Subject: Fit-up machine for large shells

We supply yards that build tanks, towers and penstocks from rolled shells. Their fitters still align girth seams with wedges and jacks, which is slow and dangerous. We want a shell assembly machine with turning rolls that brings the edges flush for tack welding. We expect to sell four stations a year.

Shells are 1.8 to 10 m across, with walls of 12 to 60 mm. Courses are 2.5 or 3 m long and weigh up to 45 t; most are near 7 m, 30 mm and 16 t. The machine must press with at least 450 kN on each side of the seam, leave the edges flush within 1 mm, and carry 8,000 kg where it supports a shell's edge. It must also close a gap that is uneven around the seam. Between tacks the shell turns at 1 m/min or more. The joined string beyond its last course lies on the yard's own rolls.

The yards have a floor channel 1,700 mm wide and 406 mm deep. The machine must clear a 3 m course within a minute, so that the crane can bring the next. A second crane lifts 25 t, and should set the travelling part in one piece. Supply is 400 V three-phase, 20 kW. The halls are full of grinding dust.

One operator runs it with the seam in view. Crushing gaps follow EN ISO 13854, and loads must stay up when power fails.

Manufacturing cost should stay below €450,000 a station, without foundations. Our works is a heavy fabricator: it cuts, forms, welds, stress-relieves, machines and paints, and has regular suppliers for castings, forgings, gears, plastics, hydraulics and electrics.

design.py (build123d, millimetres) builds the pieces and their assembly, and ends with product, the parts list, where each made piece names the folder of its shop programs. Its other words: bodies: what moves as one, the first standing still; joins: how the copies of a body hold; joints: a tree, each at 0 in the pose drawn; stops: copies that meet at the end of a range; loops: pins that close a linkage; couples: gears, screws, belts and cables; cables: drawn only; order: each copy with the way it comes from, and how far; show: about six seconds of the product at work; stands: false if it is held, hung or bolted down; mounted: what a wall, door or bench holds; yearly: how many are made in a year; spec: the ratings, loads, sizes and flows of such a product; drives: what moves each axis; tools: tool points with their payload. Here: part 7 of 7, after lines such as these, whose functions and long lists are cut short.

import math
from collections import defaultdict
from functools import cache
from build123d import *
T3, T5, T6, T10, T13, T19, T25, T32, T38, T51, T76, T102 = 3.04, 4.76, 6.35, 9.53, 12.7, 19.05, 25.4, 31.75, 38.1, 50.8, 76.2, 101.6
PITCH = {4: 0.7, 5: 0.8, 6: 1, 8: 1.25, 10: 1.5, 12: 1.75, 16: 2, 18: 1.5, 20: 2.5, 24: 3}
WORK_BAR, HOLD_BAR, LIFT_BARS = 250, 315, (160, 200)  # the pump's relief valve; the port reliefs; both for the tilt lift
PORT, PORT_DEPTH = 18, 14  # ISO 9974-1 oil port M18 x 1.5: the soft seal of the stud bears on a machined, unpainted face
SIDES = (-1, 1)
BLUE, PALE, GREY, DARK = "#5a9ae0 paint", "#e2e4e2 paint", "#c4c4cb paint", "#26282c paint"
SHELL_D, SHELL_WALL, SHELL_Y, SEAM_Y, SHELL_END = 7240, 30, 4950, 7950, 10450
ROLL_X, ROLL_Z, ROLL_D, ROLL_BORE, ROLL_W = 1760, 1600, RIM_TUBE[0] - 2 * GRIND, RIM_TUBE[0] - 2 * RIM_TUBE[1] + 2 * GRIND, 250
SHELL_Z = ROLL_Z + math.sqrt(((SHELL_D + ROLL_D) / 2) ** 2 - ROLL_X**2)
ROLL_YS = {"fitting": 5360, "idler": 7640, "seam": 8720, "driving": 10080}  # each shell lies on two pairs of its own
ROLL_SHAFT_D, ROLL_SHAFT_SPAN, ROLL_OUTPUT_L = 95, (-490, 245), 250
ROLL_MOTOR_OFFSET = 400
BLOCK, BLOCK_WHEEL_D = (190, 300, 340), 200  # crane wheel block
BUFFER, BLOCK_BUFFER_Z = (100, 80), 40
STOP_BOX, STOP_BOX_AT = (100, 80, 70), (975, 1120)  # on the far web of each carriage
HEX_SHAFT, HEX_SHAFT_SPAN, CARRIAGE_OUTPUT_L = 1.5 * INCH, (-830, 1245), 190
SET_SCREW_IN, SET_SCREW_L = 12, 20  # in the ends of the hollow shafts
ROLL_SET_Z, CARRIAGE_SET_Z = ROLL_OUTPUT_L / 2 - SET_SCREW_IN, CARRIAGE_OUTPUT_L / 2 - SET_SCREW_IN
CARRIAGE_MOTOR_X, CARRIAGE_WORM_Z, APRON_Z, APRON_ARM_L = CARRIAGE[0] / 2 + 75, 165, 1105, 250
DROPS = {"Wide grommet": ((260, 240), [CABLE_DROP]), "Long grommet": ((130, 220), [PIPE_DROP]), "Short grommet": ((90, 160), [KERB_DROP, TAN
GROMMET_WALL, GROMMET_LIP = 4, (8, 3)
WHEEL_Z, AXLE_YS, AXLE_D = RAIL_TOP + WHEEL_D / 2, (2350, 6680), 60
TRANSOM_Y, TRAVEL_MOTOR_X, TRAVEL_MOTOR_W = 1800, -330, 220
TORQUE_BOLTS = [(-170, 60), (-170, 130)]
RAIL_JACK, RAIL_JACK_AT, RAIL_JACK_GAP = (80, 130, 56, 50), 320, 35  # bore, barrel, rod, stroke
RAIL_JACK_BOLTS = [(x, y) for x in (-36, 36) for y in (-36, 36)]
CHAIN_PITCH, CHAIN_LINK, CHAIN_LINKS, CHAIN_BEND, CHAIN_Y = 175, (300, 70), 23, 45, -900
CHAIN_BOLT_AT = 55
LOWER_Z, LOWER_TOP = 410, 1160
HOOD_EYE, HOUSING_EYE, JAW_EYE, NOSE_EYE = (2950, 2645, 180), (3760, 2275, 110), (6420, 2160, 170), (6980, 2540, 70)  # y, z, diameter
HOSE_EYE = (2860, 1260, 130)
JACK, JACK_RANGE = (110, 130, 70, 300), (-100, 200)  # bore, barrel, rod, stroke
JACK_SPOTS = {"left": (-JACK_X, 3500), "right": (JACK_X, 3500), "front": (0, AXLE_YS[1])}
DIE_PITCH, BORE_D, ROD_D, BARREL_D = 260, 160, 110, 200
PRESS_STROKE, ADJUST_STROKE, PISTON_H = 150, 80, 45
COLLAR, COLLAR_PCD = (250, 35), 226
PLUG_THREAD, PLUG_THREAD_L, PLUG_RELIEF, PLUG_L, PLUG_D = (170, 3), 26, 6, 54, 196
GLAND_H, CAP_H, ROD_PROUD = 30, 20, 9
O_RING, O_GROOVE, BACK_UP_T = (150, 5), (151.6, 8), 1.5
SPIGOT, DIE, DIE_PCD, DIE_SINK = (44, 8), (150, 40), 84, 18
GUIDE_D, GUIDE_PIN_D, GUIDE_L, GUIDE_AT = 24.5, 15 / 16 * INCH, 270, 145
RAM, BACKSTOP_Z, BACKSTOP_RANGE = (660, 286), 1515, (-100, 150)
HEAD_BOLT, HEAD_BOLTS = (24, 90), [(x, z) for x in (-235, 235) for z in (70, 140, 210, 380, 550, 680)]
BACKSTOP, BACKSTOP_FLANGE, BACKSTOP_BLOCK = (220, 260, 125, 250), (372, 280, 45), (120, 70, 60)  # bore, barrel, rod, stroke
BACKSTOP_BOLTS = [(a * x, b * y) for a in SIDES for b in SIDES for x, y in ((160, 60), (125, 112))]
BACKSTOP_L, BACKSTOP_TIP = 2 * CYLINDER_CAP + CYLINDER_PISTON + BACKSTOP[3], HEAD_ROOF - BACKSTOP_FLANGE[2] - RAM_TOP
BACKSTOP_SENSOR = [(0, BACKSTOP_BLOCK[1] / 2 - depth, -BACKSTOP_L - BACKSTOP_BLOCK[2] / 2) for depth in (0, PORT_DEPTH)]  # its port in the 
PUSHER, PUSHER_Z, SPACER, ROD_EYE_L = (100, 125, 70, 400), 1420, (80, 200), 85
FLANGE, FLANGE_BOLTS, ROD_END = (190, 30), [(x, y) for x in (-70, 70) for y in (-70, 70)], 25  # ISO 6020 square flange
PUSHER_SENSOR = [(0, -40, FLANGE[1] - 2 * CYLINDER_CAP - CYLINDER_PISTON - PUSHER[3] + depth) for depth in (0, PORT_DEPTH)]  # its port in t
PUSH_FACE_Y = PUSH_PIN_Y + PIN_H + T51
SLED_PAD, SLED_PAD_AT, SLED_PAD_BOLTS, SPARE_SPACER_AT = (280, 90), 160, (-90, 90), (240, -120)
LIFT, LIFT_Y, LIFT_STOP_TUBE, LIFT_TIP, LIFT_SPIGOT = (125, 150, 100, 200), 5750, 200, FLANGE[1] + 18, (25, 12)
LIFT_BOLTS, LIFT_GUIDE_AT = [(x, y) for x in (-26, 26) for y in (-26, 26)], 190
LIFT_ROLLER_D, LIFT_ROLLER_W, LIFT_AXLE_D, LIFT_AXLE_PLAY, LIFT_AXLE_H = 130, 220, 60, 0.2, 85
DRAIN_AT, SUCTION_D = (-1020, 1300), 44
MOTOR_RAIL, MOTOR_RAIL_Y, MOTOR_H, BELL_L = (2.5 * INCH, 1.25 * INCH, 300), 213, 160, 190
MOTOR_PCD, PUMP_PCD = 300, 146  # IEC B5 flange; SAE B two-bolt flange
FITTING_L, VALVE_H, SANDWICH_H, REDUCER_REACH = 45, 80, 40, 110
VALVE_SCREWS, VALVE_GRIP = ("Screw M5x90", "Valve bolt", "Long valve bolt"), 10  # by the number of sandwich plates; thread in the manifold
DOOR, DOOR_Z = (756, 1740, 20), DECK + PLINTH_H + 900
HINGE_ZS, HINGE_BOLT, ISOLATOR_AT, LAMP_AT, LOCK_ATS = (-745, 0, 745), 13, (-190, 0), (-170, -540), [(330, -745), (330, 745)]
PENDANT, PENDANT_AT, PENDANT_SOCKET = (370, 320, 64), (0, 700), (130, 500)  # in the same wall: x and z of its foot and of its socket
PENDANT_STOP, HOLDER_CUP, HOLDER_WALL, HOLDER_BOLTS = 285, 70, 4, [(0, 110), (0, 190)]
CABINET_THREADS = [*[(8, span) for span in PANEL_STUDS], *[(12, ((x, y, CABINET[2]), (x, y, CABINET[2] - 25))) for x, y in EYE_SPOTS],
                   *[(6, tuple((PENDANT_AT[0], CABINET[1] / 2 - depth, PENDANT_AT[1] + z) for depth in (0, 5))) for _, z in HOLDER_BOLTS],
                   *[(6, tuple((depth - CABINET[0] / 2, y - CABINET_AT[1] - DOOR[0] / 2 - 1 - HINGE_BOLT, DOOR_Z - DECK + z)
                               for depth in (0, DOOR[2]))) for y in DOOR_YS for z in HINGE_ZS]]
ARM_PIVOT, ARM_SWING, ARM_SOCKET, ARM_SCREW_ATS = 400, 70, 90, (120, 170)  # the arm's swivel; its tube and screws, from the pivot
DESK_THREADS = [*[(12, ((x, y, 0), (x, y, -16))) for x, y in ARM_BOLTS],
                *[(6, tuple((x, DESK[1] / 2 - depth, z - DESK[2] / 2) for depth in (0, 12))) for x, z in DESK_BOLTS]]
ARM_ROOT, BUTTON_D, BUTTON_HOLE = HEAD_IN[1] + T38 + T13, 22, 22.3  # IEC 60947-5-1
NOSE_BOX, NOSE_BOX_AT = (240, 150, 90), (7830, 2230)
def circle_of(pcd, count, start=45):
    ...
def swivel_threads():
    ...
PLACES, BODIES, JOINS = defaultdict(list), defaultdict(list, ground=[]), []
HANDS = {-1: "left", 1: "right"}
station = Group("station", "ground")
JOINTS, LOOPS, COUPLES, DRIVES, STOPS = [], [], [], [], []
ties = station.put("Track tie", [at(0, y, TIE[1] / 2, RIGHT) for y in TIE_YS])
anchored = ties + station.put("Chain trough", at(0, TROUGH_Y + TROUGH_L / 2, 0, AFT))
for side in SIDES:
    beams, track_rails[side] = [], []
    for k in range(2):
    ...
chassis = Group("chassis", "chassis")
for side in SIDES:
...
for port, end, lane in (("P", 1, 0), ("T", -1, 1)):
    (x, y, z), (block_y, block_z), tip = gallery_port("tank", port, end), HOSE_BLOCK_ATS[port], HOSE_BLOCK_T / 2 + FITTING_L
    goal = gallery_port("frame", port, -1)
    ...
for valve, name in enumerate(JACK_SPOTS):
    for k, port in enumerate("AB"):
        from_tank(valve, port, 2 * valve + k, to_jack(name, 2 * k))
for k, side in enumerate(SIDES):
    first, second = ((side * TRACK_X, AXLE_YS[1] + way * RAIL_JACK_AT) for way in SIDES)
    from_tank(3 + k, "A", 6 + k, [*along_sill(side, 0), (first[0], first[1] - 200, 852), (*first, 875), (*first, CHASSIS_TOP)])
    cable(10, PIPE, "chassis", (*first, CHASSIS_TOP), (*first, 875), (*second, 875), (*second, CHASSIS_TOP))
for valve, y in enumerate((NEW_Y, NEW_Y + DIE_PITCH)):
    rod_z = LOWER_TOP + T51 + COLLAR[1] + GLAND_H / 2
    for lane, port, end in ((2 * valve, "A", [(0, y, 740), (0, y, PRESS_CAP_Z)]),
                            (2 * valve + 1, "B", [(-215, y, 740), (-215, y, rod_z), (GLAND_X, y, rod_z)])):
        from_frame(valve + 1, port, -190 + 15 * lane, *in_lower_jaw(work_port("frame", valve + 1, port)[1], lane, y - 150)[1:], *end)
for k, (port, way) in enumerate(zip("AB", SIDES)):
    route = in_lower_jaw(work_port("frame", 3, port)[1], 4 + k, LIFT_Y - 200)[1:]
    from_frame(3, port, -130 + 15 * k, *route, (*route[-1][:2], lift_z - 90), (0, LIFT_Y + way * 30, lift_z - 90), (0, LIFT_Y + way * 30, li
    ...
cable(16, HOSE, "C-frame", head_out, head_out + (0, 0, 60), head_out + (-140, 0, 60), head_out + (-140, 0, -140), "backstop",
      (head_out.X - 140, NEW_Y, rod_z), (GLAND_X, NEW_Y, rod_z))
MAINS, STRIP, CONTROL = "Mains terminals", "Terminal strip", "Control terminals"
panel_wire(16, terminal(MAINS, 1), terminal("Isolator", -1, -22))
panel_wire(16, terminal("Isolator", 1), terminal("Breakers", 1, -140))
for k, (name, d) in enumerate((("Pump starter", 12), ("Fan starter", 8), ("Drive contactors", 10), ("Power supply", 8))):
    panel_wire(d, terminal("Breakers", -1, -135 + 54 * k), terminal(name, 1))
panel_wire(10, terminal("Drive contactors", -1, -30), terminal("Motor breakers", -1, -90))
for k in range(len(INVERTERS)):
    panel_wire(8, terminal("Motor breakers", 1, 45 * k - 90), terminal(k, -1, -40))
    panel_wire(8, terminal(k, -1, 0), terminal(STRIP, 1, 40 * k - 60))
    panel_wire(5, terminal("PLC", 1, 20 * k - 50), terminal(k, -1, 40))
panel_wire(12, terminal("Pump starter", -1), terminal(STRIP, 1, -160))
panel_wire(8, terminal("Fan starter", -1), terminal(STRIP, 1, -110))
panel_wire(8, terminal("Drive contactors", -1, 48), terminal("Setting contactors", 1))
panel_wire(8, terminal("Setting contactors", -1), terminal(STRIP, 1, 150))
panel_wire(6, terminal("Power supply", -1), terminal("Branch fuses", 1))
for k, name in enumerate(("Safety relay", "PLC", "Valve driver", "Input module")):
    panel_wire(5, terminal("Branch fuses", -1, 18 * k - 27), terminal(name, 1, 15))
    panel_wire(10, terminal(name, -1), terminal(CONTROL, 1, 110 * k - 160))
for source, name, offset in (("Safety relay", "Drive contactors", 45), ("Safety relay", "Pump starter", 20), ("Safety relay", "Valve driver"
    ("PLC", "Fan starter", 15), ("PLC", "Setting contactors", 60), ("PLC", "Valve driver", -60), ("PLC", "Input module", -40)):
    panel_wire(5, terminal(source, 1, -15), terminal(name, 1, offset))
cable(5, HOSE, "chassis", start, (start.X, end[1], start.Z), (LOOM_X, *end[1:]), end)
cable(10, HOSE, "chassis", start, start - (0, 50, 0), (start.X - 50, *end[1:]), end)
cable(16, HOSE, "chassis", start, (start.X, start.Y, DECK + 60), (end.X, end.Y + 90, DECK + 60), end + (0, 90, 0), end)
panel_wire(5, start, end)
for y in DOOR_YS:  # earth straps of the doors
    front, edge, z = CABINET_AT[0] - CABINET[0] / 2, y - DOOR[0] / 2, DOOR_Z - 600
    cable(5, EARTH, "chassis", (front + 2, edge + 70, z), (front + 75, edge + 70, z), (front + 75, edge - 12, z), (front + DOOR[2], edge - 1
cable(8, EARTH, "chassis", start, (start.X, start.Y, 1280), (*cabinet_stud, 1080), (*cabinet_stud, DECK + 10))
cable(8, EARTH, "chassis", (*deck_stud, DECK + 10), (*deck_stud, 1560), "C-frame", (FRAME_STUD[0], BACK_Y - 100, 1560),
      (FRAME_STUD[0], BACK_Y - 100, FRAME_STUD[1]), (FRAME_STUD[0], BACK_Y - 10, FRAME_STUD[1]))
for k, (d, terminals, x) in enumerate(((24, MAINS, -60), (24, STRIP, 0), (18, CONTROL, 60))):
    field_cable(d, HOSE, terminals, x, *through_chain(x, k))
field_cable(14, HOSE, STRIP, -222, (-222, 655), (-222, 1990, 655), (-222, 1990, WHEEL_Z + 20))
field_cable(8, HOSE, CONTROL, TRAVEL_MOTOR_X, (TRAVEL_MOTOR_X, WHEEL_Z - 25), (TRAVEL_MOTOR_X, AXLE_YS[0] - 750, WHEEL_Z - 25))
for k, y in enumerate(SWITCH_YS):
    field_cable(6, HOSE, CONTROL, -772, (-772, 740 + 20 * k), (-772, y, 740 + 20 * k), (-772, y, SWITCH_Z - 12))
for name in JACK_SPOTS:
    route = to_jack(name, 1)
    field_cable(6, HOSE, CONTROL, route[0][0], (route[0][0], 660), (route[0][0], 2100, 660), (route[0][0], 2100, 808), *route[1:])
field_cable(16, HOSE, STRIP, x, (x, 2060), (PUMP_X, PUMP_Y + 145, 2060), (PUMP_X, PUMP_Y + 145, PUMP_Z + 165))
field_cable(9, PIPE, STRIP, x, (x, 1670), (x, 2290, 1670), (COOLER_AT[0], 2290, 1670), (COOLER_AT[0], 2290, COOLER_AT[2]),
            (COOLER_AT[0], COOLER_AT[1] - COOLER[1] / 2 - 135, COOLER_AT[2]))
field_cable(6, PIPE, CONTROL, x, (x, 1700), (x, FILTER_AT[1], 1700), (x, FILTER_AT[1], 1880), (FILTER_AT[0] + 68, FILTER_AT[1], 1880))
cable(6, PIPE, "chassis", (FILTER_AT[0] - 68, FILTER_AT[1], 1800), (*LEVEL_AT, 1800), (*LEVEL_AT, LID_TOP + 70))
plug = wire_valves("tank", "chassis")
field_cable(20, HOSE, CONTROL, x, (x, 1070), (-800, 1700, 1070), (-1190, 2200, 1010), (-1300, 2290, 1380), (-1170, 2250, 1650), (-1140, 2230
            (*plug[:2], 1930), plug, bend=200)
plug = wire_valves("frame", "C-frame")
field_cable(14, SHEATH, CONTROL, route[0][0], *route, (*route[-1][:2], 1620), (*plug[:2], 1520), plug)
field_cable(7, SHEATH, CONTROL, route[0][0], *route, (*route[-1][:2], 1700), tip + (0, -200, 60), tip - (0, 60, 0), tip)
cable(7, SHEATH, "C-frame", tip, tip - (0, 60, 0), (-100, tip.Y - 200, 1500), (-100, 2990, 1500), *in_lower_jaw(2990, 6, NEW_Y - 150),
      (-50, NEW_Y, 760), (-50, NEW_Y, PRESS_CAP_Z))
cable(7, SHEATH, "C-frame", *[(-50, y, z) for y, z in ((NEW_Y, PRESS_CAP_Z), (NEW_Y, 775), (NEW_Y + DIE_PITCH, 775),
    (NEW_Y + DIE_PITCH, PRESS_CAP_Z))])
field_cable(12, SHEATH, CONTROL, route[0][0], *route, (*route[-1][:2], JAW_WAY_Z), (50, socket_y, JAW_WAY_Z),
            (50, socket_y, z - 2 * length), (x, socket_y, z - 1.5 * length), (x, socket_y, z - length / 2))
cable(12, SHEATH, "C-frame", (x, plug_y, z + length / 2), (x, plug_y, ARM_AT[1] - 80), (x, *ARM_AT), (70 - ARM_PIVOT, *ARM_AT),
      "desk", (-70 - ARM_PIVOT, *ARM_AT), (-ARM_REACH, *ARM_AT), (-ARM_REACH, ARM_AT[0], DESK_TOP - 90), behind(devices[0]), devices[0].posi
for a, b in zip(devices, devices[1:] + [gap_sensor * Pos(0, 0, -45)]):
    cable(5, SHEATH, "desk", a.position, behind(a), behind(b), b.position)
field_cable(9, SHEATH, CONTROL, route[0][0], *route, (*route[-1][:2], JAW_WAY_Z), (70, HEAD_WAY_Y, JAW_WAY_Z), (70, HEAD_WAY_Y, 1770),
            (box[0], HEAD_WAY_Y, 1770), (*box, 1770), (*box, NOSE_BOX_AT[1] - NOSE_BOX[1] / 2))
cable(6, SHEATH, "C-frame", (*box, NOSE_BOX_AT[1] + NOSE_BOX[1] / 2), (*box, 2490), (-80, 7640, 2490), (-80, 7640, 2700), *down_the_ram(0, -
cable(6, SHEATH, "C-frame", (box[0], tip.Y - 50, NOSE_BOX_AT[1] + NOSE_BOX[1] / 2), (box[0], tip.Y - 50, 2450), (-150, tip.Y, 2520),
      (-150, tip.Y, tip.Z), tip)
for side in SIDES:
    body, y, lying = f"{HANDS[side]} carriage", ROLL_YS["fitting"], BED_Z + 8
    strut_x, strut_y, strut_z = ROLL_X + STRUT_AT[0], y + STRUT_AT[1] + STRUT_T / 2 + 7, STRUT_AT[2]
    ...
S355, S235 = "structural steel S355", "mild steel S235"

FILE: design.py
MADE = {
    (S355, BLUE): "Track beam, Track tie, Track stop, Bed flange, Bed web, Bed rib, Carriage floor, Carriage web, Carriage rib, Slide top, "
                  "Stand top, Apron, Apron arm, Rail clamp, Motor bracket, Slide base, Stand base, Gib, Nut lug, Short cheek, Long cheek, "
                  "Drive cheek, Cheek tie, Torque post, Keeper, Roller web, Idler hub, Drive hub, Sill, Platform arm, Transom, Bogie cheek, "
                  "Rear bogie top, Front bogie top, Buffer plate, Platform pad, Rear cradle, Front cradle, Cradle floor, Drag post, Gusset, "
                  "Torque arm, Fork, Link eye, Drag link, Side stay, Rear keel, Front keel, Rear table, Front table, Rear lower web, "
                  "Front lower web, Lower diaphragm, Heavy diaphragm, Press rib, Crest stay, Root diaphragm, Middle diaphragm, Nose diaphragm, Housing diaphragm, Throat plate, "
                  "Left housing side, Right housing side, Hood side, Housing back, Housing roof, Jaw sole, Jaw crest, Jaw web, Nose plate, "
                  "Nose rib, Shear key, Outrigger, Stay ear, Seat plate, Ram side, Ram end, Ram crown, Head back, Head cheek, Head wall, "
                  "Head roof, Push plate, Lift base, Press barrel, Adjuster barrel, Press cap, Backstop post, Bearing stop, Rail claw, "
                  "Stay post, Sled sole, Sled cheek, Sled roof, Sled lip, Lift lug, Rocker side, Rocker end, Box bearer, Carriage hook, "
                  "Stand foot, Draw bar, Hood diaphragm, Crest doubler",
    (S355, "steel"): "Track rail, Rail web, Bed rail, Roller rim, Roller spacer, Wheel spacer",
    (S235, BLUE): "Switch cam, Strut arm, Chain anchor, Chain hanger, Hatch, Rear edge, Side edge, Edge cap, Joist, Kerb, Post shelf, Corner post, "
                  "Middle post, Hand rail, Knee rail, Short hand rail, Short knee rail, Deck post, Post foot, Rear toe plate, Side toe plate, "
                  "Tank end, Tank side, Tank bottom, Tank baffle, Tank foot, Tank rim, Tank lid, Hose block, "
                  "Motor rail, Manifold, Post sleeve, Post pad, Nut pad, Bed cam, Rib cover, Clip pad",
    (S235, "#b4c8ec paint"): "Rear deck, Front deck",
    (S235, GREY): "Floor plate, Floor bearer, Chain trough, Bed stop, Cable strut",
    (S235, PALE): "Arm flange, Arm beam, Arm elbow, Arm drop, Arm collar, Desk panel, Conduit",
    (S235, "steel"): "Long shim",
    ("galvanised steel DX51D", "zinc steel"): "Mounting plate",
    ("steel C45", BLUE): "Roller axle",
    ("steel C45", "blackened steel"): "Roller key, Bolster, Spacer rod, Guide pin",
    ("steel C45", "steel"): "Hex shaft",
    ("steel C45", "chrome"): "Press piston, Adjuster piston",
    ("alloy steel 42CrMo4", "steel"): "Drive axle, Stub axle, Roller shaft",
    ("alloy steel 42CrMo4", "blackened steel"): "Wheel, Die, Lift roller, Lift axle, Fork pin",
    ("cast iron", BLUE): "Press gland",
    ("phosphor bronze", "bronze"): "Long liner, Lift bush, Rocker bush",
    ("acetal (POM)", "black plastic"): "Sled pad",
    ("aluminium 5052-H32", "#d8484c paint"): "Name plate",
    ("rubber NBR", "black rubber"): "Lid gasket",
}


def threads(*rows, male=False):
    return [{"male": male, "d": d, "pitch": PITCH[d], "from": list(start), "to": list(end)} for d, (start, end) in rows]


def bought(name, material, finish, kilograms, tapping=None, **words):
    return {"bought": name, "material": material, "finish": finish, **({"grams": round(kilograms * 1000)} if kilograms else {}),
            **({"threads": tapping} if tapping else {}), **words}


def cylinder(size, kind):
    return f"hydraulic cylinder {size[0]}/{size[2]} x {size[3]}, {HOLD_BAR} bar, {kind}"


PORT_STUD = threads((PORT, ((0, 0, 0), (0, 0, -12))), male=True)
BUTTON_THREAD = {"male": True, "d": BUTTON_D, "pitch": 1, "from": [0, 0, 0], "to": [0, 0, -20]}
ROD_TIP, WORM_FACE = FLANGE[1] + ROD_END, BLOCK[1] / 2 + T19
JACK_NAME = cylinder(JACK, "spherical eyes, hose-burst valves and stroke sensor")
BACKSTOP_NAME = cylinder(BACKSTOP, "tapped front flange, and counterbalance valve on the rod side")
DESK_PLUG_NAME = "rectangular connector 24 V, 40 poles, keyed, with locking lever and blanking plug"
LIFT_NAME, SWIVEL_NAME = cylinder(LIFT, "front flange, stop tube and rod of 42CrMo4"), "torque hinge for a support arm 150 x 150, with stops"
LEAD_NAME = "lead screw jack Tr50x8 with bronze nut, worm gearbox 93:1, motor 400 V 1.1 kW, encoder and geared limit switch"
TRAVEL_NAME = "bevel geared motor 400 V 3 kW, 146:1, with shrink disc clamp, brake and encoder"
ROLL_NAME = "helical geared motor 400 V 1.1 kW, 1630:1, with brake and encoder"
CARRIAGE_NAME, COOLER_NAME = "helical-worm geared motor 400 V 0.37 kW, 490:1, with brake and encoder", "oil cooler 5 kW with fan motor 400 V 0.25 kW"
FLANGE_BEARING = "four-bolt flange spherical roller bearing, bore {}, with lip seals and clamp collar"
MOTOR_NAME, PUMP_NAME = "induction motor 400 V 11 kW 1460 rpm, IEC 160 M B35", "tandem hydraulic gear pump, 10 + 6 cm3, 250 bar"
BOUGHT = {
    "Roller bearing outer": bought("sealed spherical roller bearing BS2-2216, 80 x 140 x 40", "steel", "steel", 1.1),
    "Roller bearing inner": bought("sealed spherical roller bearing BS2-2216, 80 x 140 x 40", "steel", "steel", 1.4),
    "Shaft bearing housing": bought(FLANGE_BEARING.format(ROLL_SHAFT_D), "cast iron", BLUE, 8),
    "Shaft bearing insert": bought(FLANGE_BEARING.format(ROLL_SHAFT_D), "steel", "steel", 2.6),
    "Wheel bearing housing": bought(FLANGE_BEARING.format(AXLE_D), "cast iron", BLUE, 5.4),
    "Wheel bearing insert": bought(FLANGE_BEARING.format(AXLE_D), "steel", "steel", 2),
    "Roll gearmotor": bought(ROLL_NAME, "cast iron", BLUE, 260,
                             threads(*[(20, ((ROLL_MOTOR_OFFSET + x, 0, -100), (ROLL_MOTOR_OFFSET + x, 0, -65))) for x in (-45, 45)])),
    "Roll gear output": bought(ROLL_NAME, "steel", "steel", 14, threads((10, ((-65, 0, ROLL_SET_Z), (-ROLL_SHAFT_D / 2, 0, ROLL_SET_Z))))),
    "Wheel block": bought("crane wheel block 200, 100 kN, with bearings", "cast iron", BLUE, 32,
                          threads((12, [(0, BLOCK[1] / 2 - depth, BLOCK_BUFFER_Z) for depth in (0, 25)]))),
    **dict.fromkeys(("Block wheel", "Wide block wheel"), bought("crane wheel block 200, 100 kN, with bearings", "cast iron", "steel", 22)),
    "Carriage gearmotor": bought(CARRIAGE_NAME, "cast iron", BLUE, 48,
                                 threads(*[(12, ((WORM_FACE, CARRIAGE_WORM_Z, z), (WORM_FACE - 22, CARRIAGE_WORM_Z, z))) for z in (-45, 45)])),
    "Carriage gear output": bought(CARRIAGE_NAME, "steel", "steel", 4.5,
                                   threads(*[(8, ((0, 35, side * CARRIAGE_SET_Z), (0, HEX_SHAFT / 2, side * CARRIAGE_SET_Z))) for side in SIDES])),
    "Setting gearbox": bought(LEAD_NAME, "cast iron", BLUE, 44),
    "Lead screw": bought(LEAD_NAME, "steel", "steel", 31),
    "Lead nut": bought(LEAD_NAME, "bronze", "bronze", 2.8),
    "Buffer": bought("rubber crane buffer 100 x 80 with M12 stud", "rubber", "black rubber", 0.7, threads((12, ((0, 0, 0), (0, 0, -22))), male=True)),
    "Travel gearmotor": bought(TRAVEL_NAME, "cast iron", BLUE, 125,
                               threads(*[(16, ((x, y, TRAVEL_MOTOR_W / 2), (x, y, TRAVEL_MOTOR_W / 2 - 30))) for x, y in TORQUE_BOLTS])),
    "Travel gear output": bought(TRAVEL_NAME, "steel", "steel", 12),
    "Limit switch": bought("inductive limit switch 24 V, 15 mm", "PBT", "#e07820 plastic", 0.22),
    "Chain link": bought("steel drag chain, pitch 175, 300 x 70", "steel", "zinc steel", 2.2,
        threads(*[(8, ((side * CHAIN_LINK[0] / 2, CHAIN_BOLT_AT, z), (side * (CHAIN_LINK[0] / 2 - 8), CHAIN_BOLT_AT, z))) for side in SIDES
                  for z in (-18, 18)])),
    "Jack barrel": bought(JACK_NAME, "steel", BLUE, 23),
    "Jack rod": bought(JACK_NAME, "steel", "chrome", 18),
    "Jack ball": bought(JACK_NAME, "steel", "steel", 0.36),
    "Link bearing ring": bought("spherical plain bearing GEH 40 ES", "steel", "steel", 0.17),
    "Link bearing ball": bought("spherical plain bearing GEH 40 ES", "steel", "steel", 0.36),
    "Circlip": bought("circlip DIN 471 40 x 1.75", "spring steel", "blackened steel", 0.008, flexible=True),
    "Rail jack barrel": bought(cylinder(RAIL_JACK, "spring return"), "steel", BLUE, 14,
                               threads(*[(12, ((x, y, 0), (x, y, 24))) for x, y in RAIL_JACK_BOLTS])),
    "Rail jack rod": bought(cylinder(RAIL_JACK, "spring return"), "steel", "chrome", 6),
    "Pusher barrel": bought(cylinder(PUSHER, "front flange"), "steel", BLUE, 28, threads((PORT, PUSHER_SENSOR))),
    "Pusher rod": bought(cylinder(PUSHER, "front flange"), "steel", "chrome", 17, threads((24, ((0, 0, ROD_TIP), (0, 0, ROD_TIP - 40))))),
    "Rod eye": bought("rod end with spherical plain bearing 40, stud M24", "steel", "steel", 2.3,
                      threads((24, ((0, 0, -ROD_EYE_L), (0, 0, -ROD_EYE_L - 35))), male=True)),
    "Rod eye ball": bought("rod end with spherical plain bearing 40, stud M24", "steel", "steel", 0.36),
    "Lift barrel": bought(LIFT_NAME, "steel", BLUE, 40),
    "Lift rod": bought(LIFT_NAME, "steel", "chrome", 32, threads(*[(16, ((x, y, LIFT_TIP), (x, y, LIFT_TIP - 35))) for x, y in LIFT_BOLTS])),
    "Wheel lock": bought("self-centring locking assembly (slit cone clamp) 60 x 90, 4 kN m", "steel", "steel", 1.3),
    "Roller lock": bought("self-centring locking assembly (slit cone clamp) 95 x 135, 10 kN m", "steel", "steel", 3),
    "Screw bearing": bought("flange plain bearing, bore 40", "cast iron", BLUE, 3),
    "Grease nipple": bought("grease nipple DIN 71412 A M8", "steel", "zinc steel", 0.005, threads((8, ((0, 0, 0), (0, 0, -5.5))), male=True)),
    "Backstop barrel": bought(BACKSTOP_NAME, "steel", BLUE, 90,
                              threads((PORT, BACKSTOP_SENSOR), *[(20, ((x, y, -BACKSTOP_FLANGE[2]), (x, y, 0))) for x, y in BACKSTOP_BOLTS])),
    "Backstop rod": bought(BACKSTOP_NAME, "steel", "chrome", 50,
                           threads(*[(16, ((x, y, BACKSTOP_TIP), (x, y, BACKSTOP_TIP - 35))) for x, y in circle_of(DIE_PCD, 4)])),
    "O-ring": {"bought": f"ORING {O_RING[0]}x{O_RING[1]}", "material": "rubber NBR"},
    "Back-up ring": bought("slit back-up ring 151.6 x 160 x 1.5", "PTFE", "white plastic", 0.008, flexible=True),
    "Piston seal": bought("polyurethane piston seal ISO 7425-1 160 x 139 x 8.1, 400 bar", "TPU", "black rubber", 0.05),
    "Guide ring": bought("slit guide strip 9.5 x 1.5 for a bore of 160, resin-bonded fabric, 90 MPa", "phenolic laminate", "#8a6a40 plastic", 0.009,
                         flexible=True),
    "Rod seal": bought("polyurethane rod seal 110 x 125", "TPU", "#2a8a4a plastic", 0.035),
    "Wiper": bought("rod wiper 110 x 120 x 6.3", "TPU", "black rubber", 0.012),
    "Liner screw": {"bought": "ISO10642 M8x25"},
    "Ram screw": {"bought": "ISO10642 M8x40"},
    "Head bolt": bought("socket cap screw M{} x {}, grade 12.9".format(*HEAD_BOLT), "steel", "blackened steel", 0,
                        threads((HEAD_BOLT[0], ((0, 0, 0), (0, 0, -HEAD_BOLT[1]))), male=True)),
    "Set screw": {"bought": f"ISO4026 M10x{SET_SCREW_L}"},
    **{name: bought(f"bolt of a mounting kit for a valve on {plates} sandwich plates, M5, grade 12.9", "steel", "blackened steel", 0,
                    threads((5, [(0, 0, end - VALVE_H - plates * SANDWICH_H - VALVE_GRIP) for end in (22, 0)]), male=True))
       for plates, name in enumerate(VALVE_SCREWS) if plates},
    "Conduit clip": bought("half of a pipe clamp DIN 3015, 44.5", "PP", "#e2e4e2 plastic", 0.05),
    "Conduit bush": bought("end bush for conduit 44.5", "rubber", "black rubber", 0.012),
    "Pump motor": bought(MOTOR_NAME, "cast iron", BLUE, 68),
    "Pump rotor": bought(MOTOR_NAME, "steel", "steel", 27),
    "Bell housing": bought("bell housing 350, SAE B", "aluminium", BLUE, 7,
        threads(*[(12, ((x, y, BELL_L), (x, y, BELL_L - 25))) for x, y in circle_of(PUMP_PCD, 2, 0)],
                *[(16, ((x, y, 0), (x, y, 25))) for x, y in circle_of(MOTOR_PCD, 4)])),
    "Pump coupling": bought("jaw coupling 42/22", "steel", "steel", 3.5),
    "Pump": bought(PUMP_NAME, "cast iron", BLUE, 20),
    "Pump shaft": bought(PUMP_NAME, "steel", "steel", 2),
    "Return filter": bought("return filter 10 um with blockage switch", "aluminium", BLUE, 4),
    "Breather": bought("filler breather M24", "steel", "black plastic", 0.2, threads((24, ((0, 0, 0), (0, 0, -12))), male=True)),
    "Level sensor": bought("oil level and temperature sensor 24 V", "steel", "steel", 0.35, PORT_STUD),
    "Relief valve": bought("pressure relief valve 250 bar in a line block with two inlets and gauge", "steel", BLUE, 5.5),
    "Oil cooler": bought(COOLER_NAME, "aluminium", DARK, 18),
    "Fan guard": bought(COOLER_NAME, "steel", "#b9b88a paint", 2.5),
    "Fan motor": bought(COOLER_NAME, "aluminium", "#6f8fb4 paint", 2.5),
    "Cooler fan": bought(COOLER_NAME, "aluminium", "#6f8fb4 paint", 1.5),
    "Valve": bought("proportional solenoid valve ISO 4401-03, 24 V 30 W, with pilot-operated check plate", "steel", BLUE, 3),
    "Relief plate": bought("sandwich plate ISO 4401-03 with adjustable port reliefs, A and B to T", "steel", BLUE, 1.4),
    "Reducing plate": bought("sandwich plate ISO 4401-03 with proportional pressure reducing valve in P, 24 V 20 W", "steel", BLUE, 1.6),
    "Float plate": bought("sandwich plate ISO 4401-03 with port reliefs to T, that of A proportional, 24 V 20 W, 315 bar at rest", "steel", BLUE, 1.8),
    "Unloading valve": bought("solenoid valve ISO 4401-03, 24 V 30 W, P open to T at rest, on a spacer plate", "steel", BLUE, 3),
    **{f"{kind} grommet": bought(f"rubber edging for an opening of {size}", "rubber NBR", "black rubber", 0)
       for kind, size in (*[(name.split()[0], "{} x {}".format(*size)) for name, (size, _) in DROPS.items()], ("Hose", HOSE_EYE[2]),
                          ("Hood", HOOD_EYE[2]), ("Suction", SUCTION_D + 2 * GROMMET_WALL))},
    "Fitting": bought("24 degree cone fitting 10S with nut, stud ISO 9974-2 M18 x 1.5 with soft seal", "steel", "zinc steel", 0.1, PORT_STUD),
    "Line fitting": bought("24 degree cone fitting 15L with nut, stud ISO 9974-2 M18 x 1.5 with soft seal", "steel", "zinc steel", 0.13, PORT_STUD),
    "Port plug": bought("port plug ISO 9974-4 M18 x 1.5 with soft seal", "steel", "zinc steel", 0.035, PORT_STUD),
    "Pressure sensor": bought("pressure sensor 400 bar, 24 V, 4-20 mA", "steel", "steel", 0.1, PORT_STUD),
    "Cabinet": bought("two bayed enclosures 800 x 1800 x 500 on a plinth", "steel", PALE, 190, threads(*CABINET_THREADS)),
    **{name: bought(f"enclosure door 800 x 1800{cut}", "steel", PALE, 22,
                    threads(*[(6, ((HINGE_BOLT - 1 - DOOR[0] / 2, z, 0), (HINGE_BOLT - 1 - DOOR[0] / 2, z, -DOOR[2]))) for z in HINGE_ZS]))
       for name, cut in (("Plain door", ""), ("Switch door", " with cut-out"))},
    "Door hinge": bought("enclosure hinge, 180 degrees", "zinc", DARK, 0.15),
    "Lifting eye": bought("eye bolt DIN 580 M12", "steel", "zinc steel", 0.17, threads((12, ((0, 0, 0), (0, 0, -20))), male=True)),
    "DIN rail": bought("mounting rail EN 60715 35 x 7.5", "steel", "zinc steel", 0.2),
    "Inverter": bought("inverter 400 V 4 kW with motor protection, brake output and safe torque off", "ABS", "#3a3d42 plastic", 4.5),
    "Isolator handle": bought("door handle for an isolator, with shaft", "PA6", "#c0281e plastic", 0.25, [BUTTON_THREAD]),
    **{name: bought(f"{rating}, with rail clip", "PA6", finish, kilograms) for name, rating, finish, kilograms in (
        ("Isolator", "main switch 400 V 63 A", "#8a8d90 plastic", 0.5),
            ("Breakers", "row of six circuit breakers 400 V, 6 to 32 A", "#e2e4e2 plastic", 2),
        ("Pump starter", "contactor 400 V 25 A with overload relay", "#8a8d90 plastic", 1),
            ("Drive contactors", "pair of safety contactors 400 V 32 A", "#8a8d90 plastic", 1.3),
        ("Fan starter", "motor starter 400 V 1 A with overload release", "#8a8d90 plastic", 0.5),
        ("Setting contactors", "two reversing starters 400 V 3 A, each with its motor circuit breaker", "#8a8d90 plastic", 1.4),
            ("Power supply", "power supply 400 V to 24 V 20 A", "#b0b4b8 plastic", 1.5),
        ("Safety relay", "two-channel safety relay 24 V with two-hand stage", "#e8c020 plastic", 0.35), ("PLC", "programmable controller 24 V", "#4a5560 plastic", 0.5),
        ("Valve driver", "valve driver module 24 V, 32 short-proof outputs of 2 A", "#4a5560 plastic", 0.7),
            ("Input module", "analogue and encoder input module 24 V", "#4a5560 plastic", 0.4),
        ("Motor breakers", "row of five motor circuit breakers 400 V, 2.5 to 10 A", "#8a8d90 plastic", 1.7),
        ("Branch fuses", "electronic fuse module 24 V, eight channels of 2 to 10 A", "#8a8d90 plastic", 0.3),
        (MAINS, "five terminal blocks 16 mm2, 400 V 76 A", "#9a9da0 plastic", 0.2),
        (STRIP, "56 terminal blocks 6 mm2, 400 V 41 A", "#9a9da0 plastic", 1),
        (CONTROL, "90 three-tier terminal blocks 2.5 mm2, 270 ways, 24 V 20 A", "#9a9da0 plastic", 1.8))},
    "Supply box": bought("terminal box 400 V 63 A, 800 x 300 x 250, with 5 terminals of 16 mm2, 110 of 2.5 mm2 and 14 cable glands", "steel", GREY, 16),
    "Desk socket": bought(DESK_PLUG_NAME, "aluminium", GREY, 0.25),
    "Desk plug": bought(DESK_PLUG_NAME, "aluminium", GREY, 0.2),
    "Pendant": bought("control pendant 24 V with enabling switch, two shrouded buttons at 300 between centres and coiled lead", "PA6", "#e8c020 plastic", 2,
                      [{**BUTTON_THREAD, "male": False, "from": [0, PENDANT_STOP, PENDANT[2]], "to": [0, PENDANT_STOP, PENDANT[2] - 25]}]),
    "Pendant holder": bought("wall holder for a control pendant", "PA6", "black plastic", 0.15),
    "Pendant socket": bought("round connector 22 mm 24 V, 28 poles, keyed, with its plug", "zinc", "zinc steel", 0.15, [BUTTON_THREAD]),

    **{name: bought(f"terminal box 24 V, {size[0]} x {size[1]}", "aluminium", finish, kilograms,
                    [{**BUTTON_THREAD, "male": False, "from": [0, 0, size[2]], "to": [0, 0, size[2] - 25]}])
       for name, size, finish, kilograms in (("Nose box", NOSE_BOX, PALE, 2.5), ("Stop box", STOP_BOX, "#e8c020 paint", 0.5))},
    "Swivel bracket": bought(SWIVEL_NAME, "aluminium", PALE, 8),
    "Swivel knuckle": bought(SWIVEL_NAME, "aluminium", PALE, 7, threads(*[(10, span) for span in swivel_threads()])),
    "Gap sensor": bought("ultrasonic safety distance sensor 22 mm 24 V", "PA6", "black plastic", 0.03, [BUTTON_THREAD]),
    "Pilot lamp": bought("LED pilot lamp 22 mm 24 V 0.5 W", "PA6", "#e8d890 plastic", 0.03, [BUTTON_THREAD]),
    "Door lock": bought("quarter-turn enclosure lock 22 mm", "zinc", DARK, 0.1, [BUTTON_THREAD]),
    "Desk housing": bought("operator housing 470 x 475 x 250", "aluminium", PALE, 13, threads(*DESK_THREADS)),
    "Push button": bought("push button 22 mm 24 V", "PA6", "black plastic", 0.03, [BUTTON_THREAD]),
    "Hand button": bought("shrouded push button 22 mm 24 V for two-hand control", "PA6", "black plastic", 0.04, [BUTTON_THREAD]),
    "Gate": bought("self-closing gate 650 x 605 for a guard rail, with a hinge stile for two screws M10 and one-way spring hinges", "steel",
                   "#e8c020 paint", 9),
    "Stop button": bought("emergency stop button 22 mm 24 V, two channels", "PA6", "#c0281e plastic", 0.05, [BUTTON_THREAD]),
    "Joystick": bought("joystick 22 mm 24 V", "PA6", "black plastic", 0.07, [BUTTON_THREAD]),
    "Panel nut": bought("panel nut M22 x 1", "PA6", "black plastic", 0.002, [{**BUTTON_THREAD, "male": False, "to": [0, 0, -7]}]),
    "Oil can": bought("can of hydraulic oil, 5 l", "HDPE", "white plastic", 4.6, prop=True),
    **{name: bought(f"rolled shell {SHELL_D} x {SHELL_WALL}, the workpiece", S355, "#8c3a20 paint", 0, inside="#e6e6e6 paint", prop=True)
       for name in ("New shell", "Joined shell")},
    **{name: {"bought": "ISO4762 " + name.split()[1]} for name in PLACES if name.startswith("Screw M")},
}
PLUG_SPAN = {"male": True, "d": PLUG_THREAD[0], "pitch": PLUG_THREAD[1], "from": [0, 0, PLUG_RELIEF], "to": [0, 0, PLUG_THREAD_L]}
TURNED_THREADS = {
    "Press cap": [PLUG_SPAN], "Press gland": [PLUG_SPAN],
    **{name: [{**PLUG_SPAN, "male": False, "from": [0, 0, end], "to": [0, 0, end + way * PLUG_THREAD_L]}
              for end, way in ((COLLAR[1], -1), (COLLAR[1] - 2 * PLUG_L - PISTON_H - stroke, 1))]
       for name, stroke in (("Press barrel", PRESS_STROKE), ("Adjuster barrel", ADJUST_STROKE))},
    "Guide pin": threads((16, ((0, 0, 4), (0, 0, 24))), male=True),
    "Bolster": threads((16, ((GUIDE_AT, 0, -T38 / 2), (GUIDE_AT, 0, T38 / 2)))),
    "Lift base": threads((16, ((LIFT_GUIDE_AT, 0, -T38 / 2), (LIFT_GUIDE_AT, 0, T38 / 2)))),
    "Spacer rod": threads((24, ((0, 0, SPACER[1] / 2 + 6), (0, 0, SPACER[1] / 2 + 35))), male=True)
    + threads((24, ((0, 0, -SPACER[1] / 2), (0, 0, 42 - SPACER[1] / 2)))),
    "Sled sole": threads(*[(24, [(side * SPARE_SPACER_AT[0], SPARE_SPACER_AT[1], way * T38 / 2) for way in SIDES]) for side in SIDES]),
}


def chain_pose(links):
    bend = lambda k, shift: CHAIN_BEND * (1 < k - shift <= 1 + 180 // CHAIN_BEND)
    return {link_bodies[k]: bend(k, links) - bend(k, 0) for k in range(2, CHAIN_LINKS - 1) if k != CHAIN_LINKS - 8}


def run_back(links, seconds, *along):
    return {"move": {**each(("travel", *along), -2 * links * CHAIN_PITCH), **chain_pose(links)}, "seconds": seconds, "steady": True}


def each(names, value):
    return dict.fromkeys(names, value)


JACKS, PRESSES = [f"{name} jack" for name in JACK_SPOTS], ("new shell press", "joined shell press")
RAIL_JACKS, ROLLERS = [j["name"] for j in JOINTS if "rail jack" in j["name"]], [f"{HANDS[side]} {kind} roller" for side in SIDES for kind in ROLL_YS]
CARRIAGES, SETTINGS = ([f"{HANDS[side]} {kind}" for side in SIDES] for kind in ("carriage", "setting"))
SHELL_OUT, INDEX = SHELL_Z - SHELL_D / 2, 20
TO_SHELL = {"backstop": BACKSTOP_Z - SHELL_OUT - SHELL_WALL - 2,
            "press": SHELL_OUT - 1 - (LOWER_TOP + T51 + COLLAR[1] + GLAND_H + ROD_PROUD + T38 + DIE[1]),
            "pusher": SHELL_Y - 1 - PUSH_FACE_Y,
            "lift": SHELL_OUT - 1 - (LOWER_TOP + LIFT_TIP + T38 + LIFT_AXLE_H + LIFT_ROLLER_D / 2)}

product = {
    "name": "Shell assembly machine with turning rolls",
    "yearly": 4,
    "pieces": {**{name: {"folder": name.lower().replace(" ", "_"), "material": material, "finish": finish,
                         **({"threads": TURNED_THREADS[name]} if name in TURNED_THREADS else {})}
                  for (material, finish), names in MADE.items() for name in names.split(", ")}, **BOUGHT},
    "bodies": dict(BODIES),
    # Welds are MAG: bevelled edges are filled through the whole plate and tested by ultrasound, the others are fillets; beads are left off
    "joins": JOINS,  # screws are grade 12.9, set with thread locker
    "joints": JOINTS,
    "loops": LOOPS,
    "couples": COUPLES,
    "stops": STOPS,
    "drives": DRIVES,
    # The load at the die is half of the new shell, an estimate; the rest of the work lies on the rolls.
    "tools": [{"on": DIES["joined shell press"], "at": [0, SEAM_Y + DIE_PITCH / 2, SHELL_OUT - 1 - TO_SHELL["press"]], "payload_kg": 8000}],
    # Supply: 400 V three-phase, 63 A, with earth, from the supply box through the drag chain (5 x 16 mm2) and the mains terminals (76 A) to
    #     isolator and breakers. The motors' 45 cores leave by the terminal strip (56 ways), the 198 of 24 V by the control terminals (270 ways).
    # 400 V, 32 A: pump starter -> pump motor (21 A, 4 x 6 mm2). 400 V, 6 A: fan starter -> cooler fan (0.8 A, 4 x 1.5 mm2).
    # 400 V, 32 A: drive contactors -> motor breakers -> five inverters with brake outputs, one to each motor: travel (6.5 A, breaker 10 A,
    #     7 x 2.5 mm2); two rolls (2.7 A, 4 A) and two carriages (1.1 A, 2.5 A), by the power cable in the drag chain (30 x 1.5 mm2) and the supply box.
    #     Also behind the drive contactors: setting contactors with 3 A motor breakers -> the two lead screw motors (2.6 A each), by the same cable.
    #     Brake, encoder and limit cores share each motor's hybrid cable; a signal cable takes encoders, switches and stop buttons through the chain.
    # 24 V, 20 A: power supply -> branch fuses: 2 A each for safety relay, PLC with desk and pendant, input module with sensors, and pilot lamp;
    #     valve driver -> 23 solenoids (1.25 A each), seven reducing plates and the float plate (0.83 A each): 6 A for the tank's manifold (two
    #     axes at a time, 18 x 0.75 mm2), and 10 A for the frame's (four axes at a time, 25 x 0.75 mm2).
    # Input module: encoders of travel, rolls, carriages and lead screws; two limit switches each on travel, carriages and lead screws;
    #     three jack stroke sensors, five pressure sensors, oil level, filter switch.
    # PLC: joysticks and buttons of the desk, or the pendant's keys. It runs the left and right carriages in step. It blocks travel, rolls, carriages
    #     and lead screws while the dies press, the carriages also under tacked shells, and the jacks' way down once the desk's outer corner is
    #     within 120 of the shell (EN ISO 13854): it takes the shell's rise toward that corner off what the sensor under the desk sees.
    #     Unless the rolls are empty or the tilt lift carries the shell, it keeps the fitting rollers within 50 of the line of the stands.
    #     Before it turns tacked shells, it sets them 2 inside it, so that the weight lies on them and on the driving pair.
    #     With a shell in the throat, it lets the carriages run back only together with the machine.
    # Safety relay: twelve stop buttons, on desk, pendant, nose box, cabinet and each of the eight roll carriages, two channels each; it drops the
    #     drive contactors, the pump starter and the valves' 24 V; the brakes close, and the check valves hold the cylinders.
    #     Its two-hand stage lets the valve driver close the dies only while both hand buttons of the desk, or both of the pendant, are held,
    #     pressed within 0.5 s of each other.
    "cables": CABLES,
    "order": station.steps,
    "show": [
        *[run_back(links, 0.2, *CARRIAGES) for links in (1, 2, 1, 0)],
        {"move": {**each(RAIL_JACKS, RAIL_JACK_GAP), "tilt lift": TO_SHELL["lift"]}, "seconds": 0.3},
        {"move": each(SETTINGS, 300), "seconds": 0.3},
        {"move": each(SETTINGS, 0), "seconds": 0.3},
        {"move": {"backstop": TO_SHELL["backstop"], "joined shell press": TO_SHELL["press"], "adjustable backstop": -30}, "seconds": 0.6},
        {"move": {"pusher": TO_SHELL["pusher"]}, "seconds": 0.5},
        {"move": {"new shell press": TO_SHELL["press"], "adjustable backstop": 0}, "seconds": 0.5},
        {"move": {**each((*RAIL_JACKS, *PRESSES, "pusher", "tilt lift"), 0), "backstop": BACKSTOP_RANGE[0]}, "seconds": 0.5},
        {"move": {**each(("new shell.turn", "joined shell.turn"), -INDEX), **each(ROLLERS, INDEX * SHELL_D / ROLL_D)}, "seconds": 0.9},
        {"move": {"desk": ARM_SWING}, "seconds": 0.4},
        {"move": {**each(JACKS, -90), "tilt lift": 85}, "seconds": 0.4},
        {"move": {"tilt lift": 0}, "seconds": 0.3},
        *[run_back(links, 0.11) for links in range(1, 17)],
    ],
    "stands": False,
    "mounted": anchored,  # grouted into the shop floor; their anchors are left off
    "spec": {"grams": 45_000_000, "volts": 400, "watts": 20_000,
             "loads": [{"in": name, "bar": HOLD_BAR} for name in ("Press barrel-1", "Adjuster barrel-1")],
             "flows": [{"of": "hydraulic oil", "bar": WORK_BAR, "bore": 10,  # the pressure gallery of the tank's manifold
                        **{mouth: list(Vector(gallery_port("tank", "P", end)) - Vector(0, 5 * end, 0)) for mouth, end in zip(("in", "out"), SIDES)}}]},
}
